We build servo spindles for beam-drilling machines. Every week or so a tool jams, and too often the jam wrecks a spindle or a motor. I'd like our own shaft coupling with a built-in torque limiter to go between the two. We need about 800 a year, and I want it to cost us under 500 euros, complete and tested.

The motor shaft is 1-15/16 in (49.21 mm) and the spindle shaft is 2 in (50.80 mm). Both are plain and round, with no keyways, and we can't machine them. They line up within half a degree and 0.1 mm, and the spindle creeps up to 1 mm endways either way as it warms. There's room for 130 mm diameter and 155 mm length. Keep it under 3.5 kg, because it hangs on the motor's bearings. Running torque is about 150 Nm, reversing all day with knocks from the tool. So I want no free play, and something that takes the edge off the knocks.

In a jam it has to let go at a torque that our fitter can set on the machine with hand tools, anywhere from 220 to 300 Nm and true within 10%. However badly somebody sets it, it must never pass more than 420 Nm. When it lets go, something on the outside has to move at least 1.5 mm so that our limit switch can stop the motor. Once the jam is cleared and the spindle is turned round slowly, it should reconnect by itself, always at the same angle, because the tool position depends on it. It runs indoors behind a closed guard, clean and dry, at 5 to 60 °C, and nobody will ever grease it.

## Design

The running load of 150 Nm doesn't size this coupling. What does is the torque that the limiter still passes at its highest setting. I'll put a hard stop on the adjustment where each unit trips at 300 Nm. With its grease gone it would pass about 400 Nm there, which is only 5% under the 420 Nm ceiling and still to be proved, so I size the whole torque path for 400 Nm.

**Letting go, and staying let go**

A shear pin needs replacing after every jam. A friction clutch with one lined disc at a mean radius of 50 mm, about the most that 130 mm allows, needs 300 / (2 × 0.3 × 0.05) = 10 kN of thrust. It also drags at full torque while it slips, moves nothing for the switch, and forgets its angle. A ball detent does better. Balls carried by the motor side sit in conical seats on the spindle side. Too much torque drives them out, and they push a ring along the axis.

I use 24 balls of 8 mm on a 102 mm circle, with 90 degree seats. With greased friction of 0.08 at the seat and at the ball's hole, the force round the circle is 1.3 times the thrust. So 4.55 kN gives 4,550 × 1.3 × 0.051 = 302 Nm. The balls sit 2 mm deep, so the ring moves 2 mm.

The springs decide whether the balls survive. While the unit slips, as few as five balls hold the ring down. Coil springs would keep at least 4.55 kN on them, or 910 N each. That is a contact pressure of about 5.3 GPa on flat steel, and hardened steel dents at about 4.2. I need a force that collapses. Disc springs do that when their free cone is more than 1.41 times their thickness. Mine are 112 × 75 × 1.35 mm with a cone of 3.45 mm, a ratio of 2.56. Three are nested and fitted with only 0.45 mm of cone left. The 2 mm of travel pushes them through flat, and I estimate that the force drops to about 1 kN, still enough to bring the ring back. Both spring seats fall away at 9 degrees to let them through.

The adjustment is therefore backwards: easing the nut raises the torque. On an M70 × 2 thread, 120 degrees of turn covers 200 to 300 Nm. At 300 Nm the nut meets a stop ring that lies on the clamp collar, and 0.75 mm the other way a shoulder on the body. The ring is a stack of steel shims, 0.6 mm at nominal sizes and matched to each unit. Against the bare collar a unit would go on to about 370 Nm, and a stop at one fixed height would keep units with weak springs below 300. An M4 screw across the nut's slit pinches the thread.

**One angle in a full turn**

Evenly spaced balls would reseat at every pitch. Scattered balls would cross the seats' rims a few at a time and overload them. I take 33 even places and leave nine empty, in an irregular pattern. All the balls then reach rims together and share the load, but at every wrong position at least five stand on plain face, no more than 120 degrees apart, and keep the ring down. Only a full turn lets all 24 in.

For zero play the seats are shifted 0.1 mm along the circle, forward and back in turn. Twelve balls are wedged against each side of their holes, and twelve drive each way.

**Where the thrust goes**

The shafts must not feel the springs. Their thrust runs through the balls into the output flange, then through a row of bearing balls, a bearing ring and a snap ring into the body, and back to the nut through its thread. At 5.7 kN, which includes the friction of dry balls in their holes, the snap ring's groove, 68.2 mm in a 70 mm nose, sees about 30 MPa.

Two bought 70 × 90 × 10 bearings would take 20 mm of length, against a flange 17 mm high with its spigot, and would cut into the flange's screw holes. I could move everything outward within 130 mm, but the cost aim speaks against two more precision bearings. Instead, two rows of 38 loose 6 mm balls run in tracks cut into the parts themselves, touching at 45 degrees. The springs load the upper row, which centres the flange. The lower row keeps it square, with 0.01 mm of end play set by choosing a bearing ring from 31 heights between 3.90 and 4.20 mm.

The flange is case-hardened 16MnCr5, because the balls would dent aluminium seats. Most of the rest is 7075-T6. A steel collar and hub alone would add 1.9 kg and break the mass limit.

**Holding and forgiving the shafts**

A bellows takes misalignment without play but hardly damps knocks. I choose jaws with an elastomer spider: four jaws on each side and eight lobes of 98 Shore A TPU, squeezed 0.3 mm on each flank at their widest and 0.14 mm at the drafted foot. Four lobes carry 400 Nm at a radius of 38 mm, or 2.6 kN each. I estimate 6.5 MPa, still to be tested. The hub is set 2 mm out from its home position, so it can float both ways.

Without keys, friction must hold the shafts. Each end has one M12 screw of class 12.9 at 130 Nm, pulling about 54 kN. It levers the slit clamp about its back wall and nearly doubles its force on the shaft: at the smaller shaft, 2 × 0.12 × 1.9 × 54,000 × 0.0246 = about 600 Nm, less what it takes to bend the clamp. On the motor side the collar closes the body's slotted sleeve. A spring pin, tight in the collar and loose in the sleeve, keeps the collar in place when the clamp is open.

Eight M6 screws join the jaw flange to the output flange. At 9 kN each and friction of 0.12 they would hold 8 × 9,000 × 0.12 × 0.0475 = 410 Nm. That is under 3% more than 400 Nm on an assumed friction, so it isn't shown: the joint needs dowel pins or a proven friction before release. This joint also gives access to the bearing ring and snap ring.

**Making 800 a year**

Forging dies won't pay at this volume, so the metal parts are turned from bar and tube, then milled, drilled and slit with stock cutters. The body, actuation ring and nut are anodised. The ball holes are cut at 8.07 mm because the hard coat closes them to 8.03. The spider is injection moulded in a plain two-plate tool, with thin slits so that its 18 mm lobes cool. Balls, screws, washer, shims, snap ring and pin are stock items. A spring maker supplies the discs as load-tested sets of three.

Assembly starts with the flange lying seats up: lower ball row, then the body nose first. Turned over, it gets the upper row, is gauged, and receives its bearing ring and snap ring. Turned back, it takes the drive balls, thrust washer, actuation ring, springs, nut and collar. On the bench it is set to trip at 300 Nm, the nut is locked, and a feeler gauge reads the gap between nut and collar. The collar comes off, shims that match the gap to the nearest 0.05 mm go on as the stop ring, and the collar goes back with its pin. Only then is the collar's index dot drilled opposite the 300 Nm tick, which takes out the spread in threads and springs at that tick. Jaw flange, spider and hub follow.

**Against the brief**

- Size: met, 118 mm diameter and 137 mm long as installed, 138 with the spindle crept out, within 130 × 155 mm.
- Mass: met, 2.95 kg against 3.5.
- Shafts: bores of 49.21 and 50.80 mm, no keys. Grip to be tested.
- Setting from 220 to 300 Nm: met while greased by the 200 to 300 Nm scale, with a pin spanner and hex key. The 10% accuracy is to be tested.
- Never above 420 Nm: not shown yet, to be tested. Against the bare collar a unit would trip at about 370 Nm with grease at the assumed friction of 0.08. Run dry, with friction of 0.15, it would reach about 490 Nm there and miss. The stop ring holds the nut where each unit trips at 300 Nm on the bench, which leaves 300 × 490 / 370 = about 400 Nm dry, or more if the bench friction is below 0.08. Before release a unit without grease must trip below 420 Nm at this stop; otherwise the seats and holes need a dry lubricant.
- Signal: met, 2 mm against 1.5.
- Reconnecting by itself at one angle: met by the ball pattern and the returning springs.
- No free play: met in line when new. Half a degree and 0.1 mm together can use up the squeeze at a lobe's foot, so that case is to be tested. Creep of the TPU at 60 °C takes some too; if too little is left, the spider must be moulded thicker.
- Half a degree, 0.1 mm and 1 mm of creep: there is room for all three. Spider life and damping are to be tested. So are the ball holes, at 150 Nm reversing all day.
- Weekly jams, 5 to 60 °C and grease for life: to be tested.
- Cost: not costed. Bar stock, loose ball rows, stock cutters and a simple mould serve it, but parts, assembly and bench time have to be priced against the 500 euros before release.

Some weak spots stay open. At 400 Nm each driving ball presses its aluminium hole with about 650 N, by estimate close to where 7075 begins to yield; if a test dents it, the body needs a steel rim. Above 300 Nm the balls may mark the seats' rims; the pressure there has to be worked out. At the 200 Nm tick the released force is nearly half the engaged force, and with the stiffest springs allowed the balls reach their denting limit, so the discs' highest allowed force must come down. The seats aren't finished after hardening, so their distortion has to be measured. The lower bearing row runs on the body's coated aluminium, so it can't take much side load; the misaligned spider's side pull has to be calculated. Only 1.7 mm of metal lies between the flange screws' holes and the centring recess. There are no seals, so the unit relies on the guard. It isn't balanced either, so I claim no high speed. The buyer still has to name the top speed.

design.py (build123d, millimetres) builds the pieces and their assembly, and ends with product, the parts list, where each made piece names the folder of its shop programs. Its other words: bodies: what moves as one, the first standing still; joins: how the copies of a body hold; joints: a tree, each at 0 in the pose drawn; holds_by: the pair that keeps a setting, or hand, or load; stops: copies that meet at the end of a range; followers: pushed along until they touch; springs: their two ends; order: each copy with the way it comes from, and how far; show: about six seconds of the product at work; comes_out: pulls right out; part_of: the larger machine; yearly: how many are made in a year; spec: the ratings, loads, sizes and flows of such a product; turn: leaves its place by turning.

FILE: design.py
"""Ball-detent torque limiter with an elastomer jaw coupling."""
import math

from build123d import *


# Bores and edges
HUB_BORE = 50.8  # H7, for a 2 in shaft
BODY_BORE = 49.21  # H7, for a 1-15/16 in shaft
EDGE = 0.5  # chamfer of turned edges, and the radius at the spigot's root
LEAD = 1  # chamfer of the collar, the body's nose and the jaw flange's rim

# Shaft clamps: one ISO 4762 M12 screw, class 12.9, across a slit; tightened to 130 Nm on the shaft
CLAMP_D, CLAMP_L, CLAMP_HEAD, CLAMP_KEY = 12, 40, 18, 10
CLAMP_CLEAR, CLAMP_CBORE = 13, 18.5
MOUTH_D, MOUTH_R = 20, 3  # the counterbore's mouth ends in a radius, which blunts its feather edge
SLIT = 2.5
COLLAR_D, COLLAR_H = 112, 24
COLLAR_SCREW_Y, COLLAR_SCREW_Z, COLLAR_SEAT = 41, 12, 13
COLLAR_TURN = 180  # the slit lies over a slot of the sleeve
PIN_D, PIN_L, PIN_WALL, PIN_SLOT, PIN_TAPER = 4, 30, 0.8, 0.5, 0.75  # ISO 8752 spring pin that keeps the collar on the body
PIN_ANGLE, PIN_CLEAR = 20, 4.2  # it is tight in the collar and free in the sleeve, so the clamp can close
HUB_D, HUB_H = 102, 34
HUB_SCREW_Y, HUB_SCREW_Z, HUB_SEAT = 38, 16.5, 15  # seat: from the slit to the screw's head

# Jaws, and a spider of TPU, 98 Shore A
JAWS, JAW_D, JAW_BORE, JAW_H = 4, 101, 60, 23
JAW_GAP = 1  # from a jaw's tip to the opposite face
JAW_ROOT, JAW_FOOT = 3, 1.5  # radii at a jaw's flanks and at its outside
JAW_MOUTH = 7  # between two jaws at the rim
JAW_CORNER = 3.5  # where a flank meets the mouth
LOBE_AT, LOBE_W, FLANK_R = 38, 18, 12  # a lobe is a lens between two arcs
LOBE_TURN = 90 / JAWS  # from a jaw's middle to the next lobe
PRELOAD = 0.3  # on each flank at the parting line, half of it at the drafted foot
TILT = 1  # degrees of misalignment that the spider takes up
SPIDER_D, SPIDER_H = 98, 22
SPIDER_RING_D, SPIDER_BORE = 59, 46.2
BEVEL_H, FLANK_BEVEL, TIP_BEVEL = 3.5, 1.3, 1
PARTING_Z = SPIDER_H - BEVEL_H
DRAFT = 0.6
NUB_D, NUB_TIP, NUB_AT = 6, 5, 34.5  # nubs keep the jaw gap
CORES = ((29, 4), (39, 8))  # radius and length of two thin cooling slits: in a lobe's root, and along its load
CORE_W, CORE_DEPTH = 1.5, 9

# Jaw flange and output flange: 8 x M6 round an 85 h7 spigot
FLANGE_D, JAW_FLANGE_H = 110, 13
BOLTS, BOLT_CIRCLE = 8, 95
BOLT_D, BOLT_L, BOLT_HEAD, BOLT_KEY = 6, 14, 10, 5  # ISO 4762 M6, set with threadlocker
BOLT_CLEAR, BOLT_CBORE, BOLT_SINK = 6.6, 11, 6.5
BOLT_CORE, BOLT_TAPPED, BOLT_DRILLED = 5, 9, 10.5
SPIGOT_D, SPIGOT_H, SPIGOT_PLAY = 85, 3, 0.03
RECESS_D, RECESS_H = SPIGOT_D + 0.04, 4  # G7
POCKET_D, POCKET_H, WEB_BORE = 76, 9, 52  # room for snap ring and nose
OUTPUT_Z, OUTPUT_H = 50, 14
BEAD_D, BEAD_H, BEAD_R = 113, 6.5, 1

# Detent: 24 balls on 33 even places. While it slips they cross the seats' rims together and share the load there;
# in between, five or more stand on empty places, 120 degrees apart at most, so it seats once a turn.
# The seats lie ahead of their holes and behind them in turn: the springs wedge twelve balls
# against each side of their holes, so there is no backlash, and twelve drive each way.
BALL_D, BALL_CIRCLE, BALL_HOLE = 8, 102, 8.07  # the hard coat closes the holes to 8.03
PLACES, EMPTY_PLACES = 33, (0, 1, 6, 9, 16, 17, 18, 24, 28)  # each twelve balls are balanced
BALL_ANGLES = [360 / PLACES * k for k in range(PLACES) if k not in EMPTY_PLACES]
BALL_SHIFT, SEAT_SHIFT = (BALL_HOLE - BALL_D) / 2, 0.1  # from the hole's middle, along the circle
TRAVEL = 2
SEAT_R = BALL_D / 2 * (math.sqrt(2) - 1) + TRAVEL + SEAT_SHIFT - BALL_SHIFT  # mouth of the 90 degree cones
SEAT_RIM = 2  # radius that the ball rides out over
SEAT_PILOT, SEAT_DEPTH = 3, 2.6  # holds grease
BALL_Z = OUTPUT_Z + TRAVEL - BALL_D / 2

# Bearing: two full rows of balls that touch their tracks at 45 degrees, back to back. The springs' thrust
# preloads the upper row, steel on steel, which centres the flange; the lower row, on the body's hard coat, stops it tilting.
ROW_BALL, ROW_COUNT, TRACK_R = 6, 38, 3.1
TRACK_SHIFT = (TRACK_R - ROW_BALL / 2) * math.cos(math.radians(45))  # from a ball's centre to its track's, both ways
TRACK_WALL = TRACK_R - TRACK_SHIFT  # from a ball's centre to the faces that a track runs into
END_PLAY = 0.04  # of the lower row; the coat takes up part of it
FITTED_PLAY = 0.01  # within 0.007: each unit is gauged, and gets the grade of bearing ring that leaves this
NOSE_D, NOSE_PLAY, OUTPUT_BORE = 70, 0.04, 72
ROW_R = (NOSE_D - NOSE_PLAY) / 2 + TRACK_WALL
RIM_D, RIM_Z, RIM_TOP = 114.4, 44.5, 49.6  # the body's rim with the ball holes
LOWER_ROW_Z, UPPER_ROW_Z = RIM_TOP + TRACK_WALL, 61.3
RACE_D, RACE_H, RACE_TRACK = 81, 4, 1.5  # bearing ring, in the grade for a unit at its nominal sizes
RACE_LOW, RACE_HIGH, RACE_STEP = 3.9, 4.2, 0.01  # its grades take up 0.1 each way of tracks, coat and groove, and a snap ring 0.1 thin
RACE_GRADES = [round(RACE_LOW + k * RACE_STEP, 2) for k in range(round((RACE_HIGH - RACE_LOW) / RACE_STEP) + 1)]
RACE_Z = UPPER_ROW_Z + TRACK_WALL - RACE_TRACK
CLIP_GROOVE, CLIP_SLOT, CLIP_T, CLIP_B, CLIP_GAP = 68.2, 1.6, 1.5, 2.8, 6  # flat wire snap ring for a 70 shaft
CLIP_Z = RACE_Z + RACE_H

# Disc springs, three nested. Their force falls as they flatten: 4.6 kN (300 Nm, greased) as set, with the nut
# on its outer stop, 3.0 kN (200 Nm) screwed in. Released, they lie in the trough of their curve
# at every tick: 1.0 to 1.4 kN, which returns the ring.
SPRINGS, SPRING_D, SPRING_BORE, SPRING_T = 3, 112, 75, 1.35
SPRING_FREE_CONE, SPRING_CONE = 3.45, 0.45  # free and as fitted
SPRING_PLAY = 0.6
RELIEF = math.tan(math.radians(9))  # both seats fall away, so the springs can pass flat

# Actuation ring
RING_D, RING_Z, RING_H = 118, 36, 18.5
RING_GUIDE, RING_BORE = 114.6, 94
RING_FACE = BALL_Z - BALL_D / 2 - RING_Z
WASHER_D, WASHER_BORE, WASHER_T, WASHER_PLAY = 110, 85, 1, 0.8  # hardened thrust washer AS 85110 under the balls
GROOVE_W, GROOVE_DEPTH = 1.3, 0.5

# Adjusting nut on an M70 x 2 thread. Its lock screw is eased a quarter turn only, and keeps the slit from spreading.
NUT_D, NUT_H = 100, 11
THREAD_D, THREAD_PITCH = 70, 2
NUT_OUT, NUT_IN = 0.6, 0.75  # at 300 Nm: the gap to the collar, filled by the stop ring, and the way to the inner stop, just past the scale
SWING_IN = 360 * NUT_IN / THREAD_PITCH
STOP_RING_D, STOP_RING_BORE, STOP_RING_STEP = 90, 70, 0.05  # shims, stacked to the gap at which each unit trips at 300 Nm; drawn as one ring
NUT_SPIGOT_H = 4.5  # centres the springs
NUT_Z = COLLAR_H + NUT_OUT
LOCK_D, LOCK_L, LOCK_HEAD, LOCK_KEY = 4, 20, 7, 3  # ISO 4762 M4
LOCK_Y, LOCK_Z, LOCK_SEAT, LOCK_CLEAR, LOCK_CBORE, NUT_SLIT = 42.5, 4.5, 10, 4.5, 7.5, 1.5
SPANNER_ANGLES, SPANNER_D, SPANNER_DEPTH = (22, 90, 158, 226), 6.2, 5  # for a hinged pin spanner 90 to 155 with a 6 mm pin

# Torque scale: ticks on the nut, read at a dot on the pinned collar. The dot is drilled last, opposite the 300 Nm tick
# once the unit trips at 300 Nm on the bench, so its angle differs from unit to unit with the threads' starts.
TICK_W, TICK_DEPTH, TICK_L = 1.5, 0.4, 2.5
TICK_ANGLES = (50, 79, 109, 139, 170)  # 200 to 300 Nm in steps of 25, spaced by the springs' curve
INDEX_ANGLE, INDEX_Z, INDEX_D, INDEX_DEPTH = 100, 21, 2, 1
NUT_TURN = INDEX_ANGLE - TICK_ANGLES[4]  # set to the fifth tick, 300 Nm

# Body
BODY_H, SLEEVE_D, SLEEVE_PLAY, SLEEVE_ROOT = 72, 62, 0.04, 0.8
SLOTS, SLOT_W, SLOT_L, SLOT_SAW = 4, 2, 30, 100  # the slots run on past the collar, so the fingers can close
SLOT_SAW_Z = SLOT_L - math.sqrt(SLOT_SAW**2 - BODY_BORE**2) / 2
STOP_D, STOP_Z = 84, NUT_Z + NUT_H + NUT_SPIGOT_H + NUT_IN  # the nut's inner stop
UNDERCUT_D, UNDERCUT_W = 67, 4

JAW_FLANGE_Z = OUTPUT_Z + OUTPUT_H
SPIDER_Z = JAW_FLANGE_Z + JAW_FLANGE_H + JAW_GAP
HUB_Z = SPIDER_Z + JAW_H
SPRING_Z = NUT_Z + NUT_H
RING_SEAT = SPRING_Z + SPRING_CONE + SPRINGS * SPRING_T - RING_Z
THROUGH = 120  # length of a cut that goes right through
ON_BASE = (Align.CENTER, Align.CENTER, Align.MIN)


def corners(sketch, *points):
    """The corners of a sketch that lie at these points."""
    return [sketch.vertices().sort_by_distance(p)[0] for p in points]


def polar(radius, angle):
    return radius * math.cos(math.radians(angle)), radius * math.sin(math.radians(angle))


def ball_circle(shift=0):
    """The detent's places, moved along their circle by shift, forward and back in turn."""
    radius = BALL_CIRCLE / 2
    return [polar(radius, a + (-1) ** k * math.degrees(shift / radius)) for k, a in enumerate(BALL_ANGLES)]


def radial(d, angle, z):
    """A place on a rim of diameter d, with its z pointing outward."""
    return Rot(0, 0, angle) * Pos(d / 2, 0, z) * Rot(0, 90, 0)


# Half sections of the turned blanks: x is the radius, y the height

def hub_section():
    bore, rim, jaw_in, jaw_out = HUB_BORE / 2, HUB_D / 2, JAW_BORE / 2, JAW_D / 2
    with BuildSketch() as s:
        Polygon((bore, 0), (jaw_in, 0), (jaw_in, -JAW_H), (jaw_out, -JAW_H), (jaw_out, 0), (rim, 0),
                (rim, HUB_H), (bore, HUB_H), align=None)
        chamfer(corners(s, (bore, 0), (bore, HUB_H), (rim, HUB_H), (jaw_in, -JAW_H), (jaw_out, -JAW_H)), EDGE)
    return s.sketch


def jaw_flange_section():
    rim, jaw_in, jaw_out, top = FLANGE_D / 2, JAW_BORE / 2, JAW_D / 2, JAW_FLANGE_H
    with BuildSketch() as s:
        Polygon((RECESS_D / 2, 0), (rim, 0), (rim, top), (jaw_out, top), (jaw_out, top + JAW_H), (jaw_in, top + JAW_H),
                (jaw_in, top), (WEB_BORE / 2, top), (WEB_BORE / 2, POCKET_H), (POCKET_D / 2, POCKET_H),
                (POCKET_D / 2, RECESS_H), (RECESS_D / 2, RECESS_H), align=None)
        fillet(corners(s, (jaw_out, top)), JAW_FOOT)
        chamfer(corners(s, (rim, top)), LEAD)
        chamfer(corners(s, (RECESS_D / 2, 0), (rim, 0), (jaw_in, top + JAW_H), (jaw_out, top + JAW_H)), EDGE)
    return s.sketch


def output_flange_section(stock=0):
    """stock is left for grinding on both faces, the spigot and the tracks."""
    rim, bead, spigot, cove = FLANGE_D / 2, BEAD_D / 2, (SPIGOT_D - SPIGOT_PLAY) / 2 + stock, TRACK_R - stock
    base, face, top, track = -stock, OUTPUT_H + stock, OUTPUT_H + SPIGOT_H, ROW_R + TRACK_WALL - stock
    lower, upper = LOWER_ROW_Z + TRACK_WALL + END_PLAY - stock - OUTPUT_Z, UPPER_ROW_Z - TRACK_WALL + stock - OUTPUT_Z
    with BuildSketch() as s:
        Polygon((track, base), (bead, base), (bead, BEAD_H), (rim, BEAD_H), (rim, face), (spigot, face), (spigot, top),
                (track, top), (track, upper), (OUTPUT_BORE / 2, upper), (OUTPUT_BORE / 2, lower), (track, lower), align=None)
        fillet(corners(s, (track, lower), (track, upper)), cove)
        fillet(corners(s, (bead, BEAD_H)), BEAD_R)
        fillet(corners(s, (spigot, face)), EDGE)
        chamfer(corners(s, (bead, base), (rim, face), (spigot, top)), EDGE + stock)
    return s.sketch


def body_section():
    bore, sleeve, thread, nose = BODY_BORE / 2, (SLEEVE_D - SLEEVE_PLAY) / 2, THREAD_D / 2, (NOSE_D - NOSE_PLAY) / 2
    with BuildSketch() as s:
        Polygon((bore, 0), (sleeve, 0), (sleeve, COLLAR_H), (thread, COLLAR_H), (thread, STOP_Z), (STOP_D / 2, STOP_Z),
                (STOP_D / 2, RIM_Z), (RIM_D / 2, RIM_Z), (RIM_D / 2, RIM_TOP), (nose, RIM_TOP), (nose, BODY_H),
                (bore, BODY_H), align=None)
        fillet(corners(s, (nose, RIM_TOP)), TRACK_R)
        fillet(corners(s, (sleeve, COLLAR_H)), SLEEVE_ROOT)
        chamfer(corners(s, (thread, COLLAR_H)), (THREAD_D - UNDERCUT_D) / 2)
        chamfer(corners(s, (bore, 0), (sleeve, 0), (RIM_D / 2, RIM_Z), (RIM_D / 2, RIM_TOP), (bore, BODY_H)), EDGE)
        chamfer(corners(s, (nose, BODY_H)), LEAD)
    return s.sketch


def ring_section():
    rim, guide, bore, skirt = RING_D / 2, RING_GUIDE / 2, RING_BORE / 2, (SPRING_D + SPRING_PLAY) / 2
    recess, floor = (WASHER_D + WASHER_PLAY) / 2, RING_FACE - WASHER_T
    with BuildSketch() as s:
        Polygon((skirt, 0), (rim, 0), (rim, RING_H), (guide, RING_H), (guide, RING_FACE), (recess, RING_FACE), (recess, floor), (bore, floor),
                (bore, RING_SEAT + (SPRING_D / 2 - bore) * RELIEF), (skirt, RING_SEAT - SPRING_PLAY / 2 * RELIEF), align=None)
        chamfer(corners(s, (rim, 0), (rim, RING_H)), EDGE)
        chamfer(corners(s, (recess, RING_FACE)), EDGE)  # lead-in for the washer
    return s.sketch


def nut_section():
    rim, bore, spigot, top = NUT_D / 2, THREAD_D / 2, (SPRING_BORE - SPRING_PLAY) / 2, NUT_H + NUT_SPIGOT_H
    with BuildSketch() as s:
        Polygon((bore, 0), (rim, 0), (rim, NUT_H - (rim - SPRING_BORE / 2) * RELIEF), (spigot, NUT_H + SPRING_PLAY / 2 * RELIEF),
                (spigot, top), (bore, top), align=None)
        chamfer(corners(s, (rim, 0), (spigot, top)), EDGE)
    return s.sketch


def collar_section():
    rim, bore = COLLAR_D / 2, SLEEVE_D / 2
    with BuildSketch() as s:
        Polygon((bore, 0), (rim, 0), (rim, COLLAR_H), (bore, COLLAR_H), align=None)
        chamfer(s.vertices(), LEAD)
    return s.sketch


def race_section(height=RACE_H):
    rim, bore, track = RACE_D / 2, NOSE_D / 2, ROW_R + TRACK_SHIFT
    with BuildSketch() as s:
        Polygon((bore, 0), (track, 0), (track, RACE_TRACK), (rim, RACE_TRACK), (rim, height), (bore, height), align=None)
        with Locations((track, RACE_TRACK - TRACK_R)):
            Circle(TRACK_R, mode=Mode.SUBTRACT)
    return s.sketch


def jaw_space():
    """The room between two jaws, about +x: two lobes and the jaw of the other half."""
    inner, outer = JAW_BORE / 2 - JAW_ROOT, RING_D / 2
    with BuildSketch() as s:
        Polygon((0, 0), polar(2 * outer, -LOBE_TURN), polar(2 * outer, LOBE_TURN), align=None)
        with PolarLocations(LOBE_AT, 2, -LOBE_TURN, 4 * LOBE_TURN):
            add(lens())
            Rectangle(outer, JAW_MOUTH, align=(Align.MIN, Align.CENTER))
        Circle(outer, mode=Mode.INTERSECT)
        Circle(inner, mode=Mode.SUBTRACT)
        fillet(s.vertices(), JAW_CORNER)
    return s.sketch


def lens():
    """The room for one lobe, about its own middle."""
    with BuildSketch() as s:
        with Locations((0, FLANK_R - LOBE_W / 2)):
            Circle(FLANK_R)
        with Locations((0, LOBE_W / 2 - FLANK_R)):
            Circle(FLANK_R, mode=Mode.INTERSECT)
    return s.sketch


def jaw_cut():
    """What the mill takes from between two jaws, with the root radius along both flanks."""
    with BuildPart() as cut:
        extrude(jaw_space(), amount=JAW_H)
        fillet(cut.faces().sort_by(Axis.Z)[0].edges(), JAW_ROOT)
    return cut.part


def clamp_cut(y, z, seat, thread, clear, cbore, slit):
    """A slit toward -y and the screw's hole across it: counterbore at +x, thread at -x."""
    with BuildPart() as cut:
        with Locations(Plane(origin=(0, -y, z), z_dir=(1, 0, 0))):
            Cylinder(thread / 2, THROUGH)
            Cylinder(clear / 2, seat, align=ON_BASE)
        with Locations(Plane(origin=(seat, -y, z), z_dir=(1, 0, 0))):
            Cylinder(cbore / 2, THROUGH, align=ON_BASE)
        Box(slit, THROUGH, THROUGH, align=(Align.CENTER, Align.MAX, Align.CENTER))
    return cut.part


def mouth_floor(d, y):
    """A counterbore's mouth ends just under the place where it leaves the rim."""
    return round(math.sqrt((d / 2) ** 2 - (y + MOUTH_D / 2) ** 2) - LEAD, 1)


def shaft_clamp_cut(d, y, z, seat):
    with BuildPart() as cut:
        with Locations(Plane(origin=(mouth_floor(d, y), -y, z), z_dir=(1, 0, 0))):
            Cylinder(MOUTH_D / 2, d / 2, align=ON_BASE)
        fillet(cut.edges().sort_by(Axis.X)[0], MOUTH_R)
        add(clamp_cut(y, z, seat, CLAMP_D, CLAMP_CLEAR, CLAMP_CBORE, SLIT))
    return cut.part


def make_jaw_hub():
    with BuildPart() as hub:
        revolve(Plane.XZ * hub_section(), Axis.Z)
        with PolarLocations(0, JAWS):
            add(jaw_cut(), rotation=(180, 0, 0), mode=Mode.SUBTRACT)
        add(shaft_clamp_cut(HUB_D, HUB_SCREW_Y, HUB_SCREW_Z, HUB_SEAT), mode=Mode.SUBTRACT)
    return hub.part


def make_jaw_flange():
    with BuildPart() as flange:
        revolve(Plane.XZ * jaw_flange_section(), Axis.Z)
        with Locations((0, 0, JAW_FLANGE_H)):
            with PolarLocations(0, JAWS, 2 * LOBE_TURN):
                add(jaw_cut(), mode=Mode.SUBTRACT)
        with Locations((0, 0, JAW_FLANGE_H + JAW_H)):
            with PolarLocations(BOLT_CIRCLE / 2, BOLTS):  # every second counterbore runs down a jaw as a flute
                CounterBoreHole(BOLT_CLEAR / 2, BOLT_CBORE / 2, JAW_H + BOLT_SINK)
    return flange.part


def barrel(radius, bevel):
    """A spider's outline in height: widest at the parting line, drafted below it, bevelled at both ends."""
    foot = radius - (PARTING_Z - BEVEL_H) * math.tan(math.radians(DRAFT))
    with BuildPart() as b:
        with BuildSketch(Plane.XZ):
            Polygon((0, 0), (foot - bevel, 0), (foot, BEVEL_H), (radius, PARTING_Z), (radius - bevel, SPIDER_H),
                    (0, SPIDER_H), align=None)
        revolve(axis=Axis.Z)
    return b.part


def make_spider():
    flank = barrel(FLANK_R + PRELOAD, FLANK_BEVEL)
    with BuildPart() as lobe:
        add(barrel(SPIDER_D / 2, TIP_BEVEL), rotation=(0, 0, 180))
        for side in (1, -1):
            with Locations(Location((LOBE_AT, side * (FLANK_R - LOBE_W / 2)), side * 90)):
                add(flank, mode=Mode.INTERSECT)
        for z, way in ((0, -1), (SPIDER_H, 1)):
            with Locations(Plane(origin=(NUB_AT, 0, z), z_dir=(0, 0, way))):
                Cone(NUB_D / 2, NUB_TIP / 2, JAW_GAP, align=ON_BASE)
    with BuildPart() as spider:
        add(barrel(SPIDER_RING_D / 2, TIP_BEVEL))
        with PolarLocations(0, 2 * JAWS, LOBE_TURN):
            add(lobe.part)
        for z, way in ((0, 1), (SPIDER_H, -1)):
            with BuildSketch(Plane.XY.offset(z)):
                for radius, length in CORES:
                    with PolarLocations(radius, 2 * JAWS, LOBE_TURN):
                        SlotOverall(length, CORE_W, rotation=90)
            extrude(amount=way * CORE_DEPTH, taper=DRAFT, mode=Mode.SUBTRACT)
        Cone(SPIDER_BORE / 2 + SPIDER_H * math.tan(math.radians(DRAFT)), SPIDER_BORE / 2, SPIDER_H, align=ON_BASE, mode=Mode.SUBTRACT)
    return spider.part


def make_output_flange():
    with BuildPart() as flange:
        revolve(Plane.XZ * output_flange_section(), Axis.Z)
        with Locations(*ball_circle(SEAT_SHIFT)):
            Cylinder(SEAT_PILOT / 2, SEAT_DEPTH, align=ON_BASE, mode=Mode.SUBTRACT)
            Cone(SEAT_R, SEAT_R - SEAT_DEPTH, SEAT_DEPTH, align=ON_BASE, mode=Mode.SUBTRACT)
        fillet(flange.edges(Select.LAST).group_by(Axis.Z)[0], SEAT_RIM)
        with Locations((0, 0, OUTPUT_H)):
            with PolarLocations(BOLT_CIRCLE / 2, BOLTS):
                Hole(BOLT_D / 2, BOLT_TAPPED)
                Hole(BOLT_CORE / 2, BOLT_DRILLED)
    return flange.part

def make_body():
    with BuildPart() as body:
        with BuildSketch(Plane.XZ):
            add(body_section())
            with Locations((UNDERCUT_D / 2, STOP_Z - UNDERCUT_W)):
                Rectangle(THREAD_PITCH, UNDERCUT_W, align=Align.MIN, mode=Mode.SUBTRACT)
            with Locations((CLIP_GROOVE / 2, CLIP_Z + CLIP_T - CLIP_SLOT)):
                Rectangle(CLIP_B, CLIP_SLOT, align=Align.MIN, mode=Mode.SUBTRACT)
        revolve(axis=Axis.Z)
        with Locations(*[(*at, RIM_TOP) for at in ball_circle()]):
            Hole(BALL_HOLE / 2, RIM_TOP - RIM_Z)
        with Locations((0, 0, SLOT_SAW_Z)):
            with PolarLocations(0, SLOTS // 2, angular_range=180):
                Cylinder(SLOT_SAW / 2, SLOT_W, rotation=(90, 0, 0), mode=Mode.SUBTRACT)
        with Locations(radial(SLEEVE_D, PIN_ANGLE, COLLAR_SCREW_Z)):
            Hole(PIN_CLEAR / 2, SLEEVE_D / 2)
    return body.part


def make_actuation_ring():
    with BuildPart() as ring:
        with BuildSketch(Plane.XZ):
            add(ring_section())
            with Locations((RING_D / 2, RING_H / 2)):
                Rectangle(2 * GROOVE_DEPTH, GROOVE_W, mode=Mode.SUBTRACT)
        revolve(axis=Axis.Z)
    return ring.part

def make_adjusting_nut():
    with BuildPart() as nut:
        revolve(Plane.XZ * nut_section(), Axis.Z)
        add(clamp_cut(LOCK_Y, LOCK_Z, LOCK_SEAT, LOCK_D, LOCK_CLEAR, LOCK_CBORE, NUT_SLIT), mode=Mode.SUBTRACT)
        with Locations((LOCK_SEAT, -LOCK_Y, LOCK_Z)):  # the counterbore is open to the rim
            Box(NUT_D, LOCK_CBORE, LOCK_CBORE, align=(Align.MIN, Align.MAX, Align.CENTER), mode=Mode.SUBTRACT)
        with Locations(*[radial(NUT_D, a, LOCK_Z) for a in SPANNER_ANGLES]):
            Hole(SPANNER_D / 2, SPANNER_DEPTH)
        with Locations(*[polar(NUT_D / 2 + TICK_W / 2 - TICK_DEPTH, a) for a in TICK_ANGLES]):
            Cylinder(TICK_W / 2, TICK_L, align=ON_BASE, mode=Mode.SUBTRACT)
    return nut.part


def make_clamp_collar():
    with BuildPart() as collar:
        revolve(Plane.XZ * collar_section(), Axis.Z)
        add(shaft_clamp_cut(COLLAR_D, COLLAR_SCREW_Y, COLLAR_SCREW_Z, COLLAR_SEAT), mode=Mode.SUBTRACT)
        with Locations(radial(COLLAR_D, PIN_ANGLE - COLLAR_TURN, COLLAR_SCREW_Z)):
            Hole(PIN_D / 2, COLLAR_D / 2)
        with Locations(radial(COLLAR_D, INDEX_ANGLE - COLLAR_TURN, INDEX_Z)):
            Hole(INDEX_D / 2, INDEX_DEPTH)
    return collar.part


def make_bearing_ring():
    with BuildPart() as ring:
        revolve(Plane.XZ * race_section(), Axis.Z)
    return ring.part


# Bought pieces

def make_disc_spring():
    inner, outer = SPRING_BORE / 2, SPRING_D / 2
    with BuildPart() as disc:
        with BuildSketch(Plane.XZ):
            Polygon((inner, 0), (outer, SPRING_CONE), (outer, SPRING_CONE + SPRING_T), (inner, SPRING_T), align=None)
        revolve(axis=Axis.Z)
    return disc.part


def make_thrust_washer():
    with BuildPart() as washer:
        Cylinder(WASHER_D / 2, WASHER_T, align=ON_BASE)
        Hole(WASHER_BORE / 2)
    return washer.part


def make_stop_ring():
    with BuildPart() as ring:
        Cylinder(STOP_RING_D / 2, NUT_OUT, align=ON_BASE)
        Hole(STOP_RING_BORE / 2)
    return ring.part


def make_snap_ring():
    with BuildPart() as ring:
        with BuildSketch():
            Circle(CLIP_GROOVE / 2 + CLIP_B)
            Circle(CLIP_GROOVE / 2, mode=Mode.SUBTRACT)
            Rectangle(CLIP_GAP, CLIP_GROOVE, align=(Align.CENTER, Align.MAX), mode=Mode.SUBTRACT)
        extrude(amount=CLIP_T)
    return ring.part


def make_spring_pin():
    with BuildPart() as pin:
        with Locations((0, 0, -PIN_L / 2)):
            Cylinder(PIN_D / 2, PIN_L)
            chamfer(pin.edges().filter_by(GeomType.CIRCLE), PIN_TAPER, PIN_WALL / 2)
            Hole(PIN_D / 2 - PIN_WALL)
            Box(PIN_D, PIN_SLOT, PIN_L, align=(Align.MAX, Align.CENTER, Align.CENTER), mode=Mode.SUBTRACT)
    return pin.part


def make_ball(d):
    with BuildPart() as ball:
        Sphere(d / 2)
    return ball.part


def make_cap_screw(d, length, head, key):
    with BuildPart() as screw:
        Cylinder(head / 2, d, align=ON_BASE)
        Cylinder(d / 2, length, align=(Align.CENTER, Align.CENTER, Align.MAX))
        chamfer(screw.edges().group_by(Axis.Z)[0] + screw.edges().group_by(Axis.Z)[-1], d / 12)
        with BuildSketch(Plane.XY.offset(d)):
            RegularPolygon(key / 2, 6, major_radius=False)
        extrude(amount=-0.55 * d, mode=Mode.SUBTRACT)
    return screw.part


if __name__ == "__main__":
    clamp_screw = make_cap_screw(CLAMP_D, CLAMP_L, CLAMP_HEAD, CLAMP_KEY)
    flange_screw = make_cap_screw(BOLT_D, BOLT_L, BOLT_HEAD, BOLT_KEY)
    nut_screw = make_cap_screw(LOCK_D, LOCK_L, LOCK_HEAD, LOCK_KEY)
    drive_ball, bearing_ball, disc_spring = make_ball(BALL_D), make_ball(ROW_BALL), make_disc_spring()
    back, as_set, across = Rot(0, 0, COLLAR_TURN), Rot(0, 0, NUT_TURN), Rot(0, 90, 0)
    bolt_z = JAW_FLANGE_Z + JAW_FLANGE_H - BOLT_SINK
    assembly = Compound(children=[
        Pos(0, 0, 0) * make_body(),  # Body-1
        back * make_clamp_collar(),  # Clamp collar-1
        back * Pos(COLLAR_SEAT, -COLLAR_SCREW_Y, COLLAR_SCREW_Z) * across * clamp_screw,  # Clamp screw-1
        radial(COLLAR_D, PIN_ANGLE, COLLAR_SCREW_Z) * make_spring_pin(),  # Collar pin-1
        Pos(0, 0, COLLAR_H) * make_stop_ring(),  # Stop ring-1
        as_set * Pos(0, 0, NUT_Z) * make_adjusting_nut(),  # Adjusting nut-1
        as_set * Pos(LOCK_SEAT, -LOCK_Y, NUT_Z + LOCK_Z) * across * nut_screw,  # Nut screw-1
        *[Pos(0, 0, SPRING_Z + k * SPRING_T) * disc_spring for k in range(SPRINGS)],  # Disc spring
        Pos(0, 0, RING_Z) * make_actuation_ring(),  # Actuation ring-1
        Pos(0, 0, RING_Z + RING_FACE - WASHER_T) * make_thrust_washer(),  # Thrust washer-1
        *[Pos(*at, BALL_Z) * drive_ball for at in ball_circle(BALL_SHIFT)],  # Drive ball
        *[Pos(0, 0, z) * at * bearing_ball for z in (LOWER_ROW_Z, UPPER_ROW_Z) for at in PolarLocations(ROW_R, ROW_COUNT)],  # Bearing ball
        Pos(0, 0, OUTPUT_Z) * make_output_flange(),  # Output flange-1
        Pos(0, 0, RACE_Z) * make_bearing_ring(),  # Bearing ring-1
        Pos(0, 0, CLIP_Z) * make_snap_ring(),  # Snap ring-1
        Pos(0, 0, JAW_FLANGE_Z) * make_jaw_flange(),  # Jaw flange-1
        *[Pos(0, 0, bolt_z) * at * flange_screw for at in PolarLocations(BOLT_CIRCLE / 2, BOLTS)],  # Flange screw
        Pos(0, 0, SPIDER_Z) * make_spider(),  # Spider-1
        Pos(0, 0, HUB_Z) * make_jaw_hub(),  # Jaw hub-1
        Pos(HUB_SEAT, -HUB_SCREW_Y, HUB_Z + HUB_SCREW_Z) * across * clamp_screw,  # Clamp screw-2
    ])


def copies(name, count, first=1):
    return [f"{name}-{k}" for k in range(first, first + count)]


ALLOY = "aluminium 7075-T6"
GREASE = "lithium EP grease with MoS2, NLGI 2, for life"  # the rated torques hold for its friction of 0.08
GAUGE = (f"Fit a gauge ring of grade {RACE_LOW} and this unit's own snap ring, push and pull the flange with 50 N, and read its end play. "
         f"Take both off. The unit's grade is {RACE_LOW} + the reading - {FITTED_PLAY}, to the nearest {RACE_STEP}.")
UP, DOWN, SIDE = [0, 0, 1], [0, 0, -1], [1, 0, 0]
DRIVE_BALLS, FLANGE_SCREWS = copies("Drive ball", len(BALL_ANGLES)), copies("Flange screw", BOLTS)
DISC_SPRINGS = copies("Disc spring", SPRINGS)

product = {
    "name": "Torque limiter with jaw coupling",
    "yearly": 800,
    "pieces": {
        "Jaw hub": {"folder": "jaw_hub", "material": ALLOY, "finish": "aluminium"},
        "Spider": {"folder": "spider", "material": "TPU", "finish": "#8e1530 plastic"},
        "Jaw flange": {"folder": "jaw_flange", "material": ALLOY, "finish": "aluminium"},
        "Output flange": {"folder": "output_flange", "material": "case-hardening steel 16MnCr5", "finish": "blackened steel"},
        "Actuation ring": {"folder": "actuation_ring", "material": ALLOY, "finish": "#8c8054 anodised aluminium"},
        "Body": {"folder": "body", "material": ALLOY, "finish": "#8c8054 anodised aluminium",
                 "threads": [{"male": True, "d": THREAD_D, "pitch": THREAD_PITCH, "from": [0, 0, COLLAR_H], "to": [0, 0, STOP_Z - UNDERCUT_W]}]},
        "Adjusting nut": {"folder": "adjusting_nut", "material": ALLOY, "finish": "#1e1e20 anodised aluminium",
                          "threads": [{"male": False, "d": THREAD_D, "pitch": THREAD_PITCH, "from": [0, 0, 0], "to": [0, 0, NUT_H + NUT_SPIGOT_H]}]},
        "Clamp collar": {"folder": "clamp_collar", "material": ALLOY, "finish": "aluminium"},
        "Bearing ring": {"folder": "bearing_ring", "material": "bearing steel 100Cr6", "finish": "steel", "grades": RACE_GRADES},
        # A spring maker makes the discs to this size; it is not a stock size, and they are drawn as fitted
        "Disc spring": {"bought": f"disc spring {SPRING_D} x {SPRING_BORE} x {SPRING_T}, thickness within 0.02, free height {SPRING_FREE_CONE + SPRING_T:g}, "
                                  "degressive, preset, matched in threes and each nest load tested: 4550 N within 5% as fitted, "
                                  "least force past flat 800 to 1050 N",
                        "material": "spring steel 51CrV4", "finish": "blackened steel", "grams": 58},
        "Thrust washer": {"bought": f"hardened thrust washer AS 85110, {WASHER_BORE} x {WASHER_D} x {WASHER_T}, 60 HRC",
                          "material": "hardened spring steel", "finish": "steel", "grams": 30},
        "Snap ring": {"bought": f"shaft snap ring (circlip) SW {NOSE_D} x {CLIP_T}, groove {CLIP_GROOVE} x {CLIP_SLOT}",
                      "material": "spring steel", "finish": "blackened steel", "grams": 7},
        "Collar pin": {"bought": f"slotted spring pin ISO 8752 {PIN_D} x {PIN_L}, heavy duty, 11.24 kN",
                       "material": "spring steel", "finish": "oiled spring steel", "grams": 1.8},
        "Stop ring": {"bought": f"shim rings DIN 988, {STOP_RING_BORE} x {STOP_RING_D}, stacked in steps of {STOP_RING_STEP}: "
                                f"{NUT_OUT} in a unit at its nominal sizes",
                      "material": "steel", "finish": "steel", "grams": 12},
        "Drive ball": {"bought": f"BALL {BALL_D}"},
        "Bearing ball": {"bought": f"BALL {ROW_BALL}"},
        "Clamp screw": {"bought": f"ISO4762 M{CLAMP_D}x{CLAMP_L}", "finish": "blackened steel"},
        "Flange screw": {"bought": f"ISO4762 M{BOLT_D}x{BOLT_L}", "finish": "blackened steel"},
        "Nut screw": {"bought": f"ISO4762 M{LOCK_D}x{LOCK_L}", "finish": "blackened steel"},
    },
    "bodies": {
        "input": ["Body-1", "Clamp collar-1", "Clamp screw-1", "Collar pin-1", "Stop ring-1", "Bearing ring-1", "Snap ring-1"],
        "output": ["Output flange-1", "Jaw flange-1", *FLANGE_SCREWS, "Spider-1"],
        "hub": ["Jaw hub-1", "Clamp screw-2"],
        "ring": ["Actuation ring-1", "Thrust washer-1"],
        **{ball: [ball] for ball in DRIVE_BALLS},
        "nut": ["Adjusting nut-1", "Nut screw-1"],
    },
    "joins": [["Clamp collar-1", "Body-1", "clamp"], ["Stop ring-1", "Clamp collar-1", "rests"], ["Snap ring-1", "Body-1", "snap"], ["Spider-1", "Jaw flange-1", "press"],
              ["Collar pin-1", "Clamp collar-1", "press"], ["Thrust washer-1", "Actuation ring-1", "rests"]],  # the balls press it into its recess
    "joints": [
        {"name": "slip", "type": "hinge", "on": "input", "moves": "output", "at": [0, 0, OUTPUT_Z], "axis": UP},
        *[{"name": ball, "type": "slide", "on": "input", "moves": ball, "at": [*at, BALL_Z], "axis": UP,
           "range": [-TRAVEL, 0]} for ball, at in zip(DRIVE_BALLS, ball_circle(BALL_SHIFT))],
        {"name": "release", "type": "slide", "on": "input", "moves": "ring", "at": [0, 0, RIM_Z], "axis": UP, "range": [-TRAVEL, 0]},
        {"name": "setting", "type": "screw", "on": "input", "moves": "nut", "at": [0, 0, NUT_Z], "axis": UP,
         "pitch": THREAD_PITCH, "range": [0, SWING_IN], "holds_by": ["Adjusting nut-1", "Body-1"]},
        # The hub's jaws plug into the spider, drawn right home; on the shafts it is set 2 out and floats 2 each way.
        {"name": "float", "type": "turn-slide", "on": "output", "moves": "hub", "at": [0, 0, SPIDER_Z + SPIDER_H / 2], "axis": UP,
         "about": SIDE, "range": {"slide": [0, JAW_H], "turn": [-TILT, TILT]}, "comes_out": True, "holds_by": ["Jaw hub-1", "Spider-1"]},
    ],
    "stops": [{"joint": "setting", "at": 0, "between": ["Adjusting nut-1", "Stop ring-1"]},
              {"joint": "setting", "at": SWING_IN, "between": ["Adjusting nut-1", "Body-1"]}],
    "followers": [*[{"joint": ball, "between": [ball, "Output flange-1"], "toward": 1} for ball in DRIVE_BALLS],
                  {"joint": "release", "between": ["Thrust washer-1", *DRIVE_BALLS], "toward": 1}],
    # The three discs work as one nest between these two seats, and turn inside out as they pass flat
    "springs": [{"copy": c, "from": ["nut", [0, 0, SPRING_Z]], "to": ["ring", [0, 0, RING_Z + RING_SEAT]]} for c in DISC_SPRINGS],
    "order": [
        {"put": ["Output flange-1"]},  # seats up on the bench; tracks and seats are packed with grease
        {"put": copies("Bearing ball", ROW_COUNT), "from": DOWN, "travel": 20, "grease": GREASE},  # a full row keys itself in the cove
        {"put": ["Body-1"], "from": DOWN, "travel": 45},  # nose first through the row, its holes over their seats
        {"put": copies("Bearing ball", ROW_COUNT, ROW_COUNT + 1), "from": UP, "travel": 30, "grease": GREASE},
        {"put": ["Bearing ring-1"], "from": UP, "travel": 40, "gauge": GAUGE},  # gauged first, then a ring of that grade goes on
        {"put": ["Snap ring-1"], "from": UP, "travel": 46},  # the one that was gauged; then the end play is read again
        {"put": DRIVE_BALLS, "from": DOWN, "travel": 58, "grease": GREASE},  # into holes filled with grease
        {"put": ["Thrust washer-1"], "from": DOWN, "travel": 66, "grease": GREASE},  # sleeve up: it lies on the balls, round the body's shoulder
        {"put": ["Actuation ring-1"], "from": DOWN, "travel": 72},  # its chamfered recess centres the washer
        *[{"put": [c], "from": DOWN, "travel": 76, "grease": GREASE} for c in reversed(DISC_SPRINGS)],
        {"group": "nut", "steps": [{"put": ["Adjusting nut-1"]}, {"put": ["Nut screw-1"], "from": [*polar(1, NUT_TURN), 0], "travel": 60}]},
        {"put": ["@nut"], "from": DOWN, "travel": 88, "grease": GREASE},  # screwed on with its lock screw snug, which preloads the springs
        # The torque bench comes first, with the collar clamped on bare: set 300 Nm, lock the nut, read the gap, take the collar off
        {"put": ["Stop ring-1"], "from": DOWN, "travel": 93},  # shims to match the gap
        {"put": ["Clamp collar-1"], "from": DOWN, "travel": 98},
        {"put": ["Collar pin-1"], "from": [*polar(1, PIN_ANGLE), 0], "travel": 45},
        {"put": ["Clamp screw-1"], "from": [-1, 0, 0], "travel": 85},  # then the collar's dot is drilled, opposite the 300 Nm tick
        {"put": ["Jaw flange-1"], "from": UP, "travel": 80},
        {"put": FLANGE_SCREWS, "from": UP, "travel": 100},
        {"put": ["Spider-1"], "from": UP, "travel": 110},
        {"put": ["Jaw hub-1"], "from": UP, "travel": 140},
        {"put": ["Clamp screw-2"], "from": SIDE, "travel": 85},  # left loose until a shaft is in the hub
    ],
    "show": [{"move": {"slip": 6}, "seconds": 1}, {"move": {"slip": 354}, "seconds": 3}, {"move": {"slip": 360}, "seconds": 1},
             {"move": {"setting": SWING_IN}, "seconds": 1}, {"move": {"setting": 0}, "seconds": 0.5}],
    "part_of": "servo drive",
    "spec": {"size": [RING_D, RING_D, HUB_Z + HUB_H], "grams": 2950, "loads": [{"joint": "slip", "newton_metres": 400}]},
}
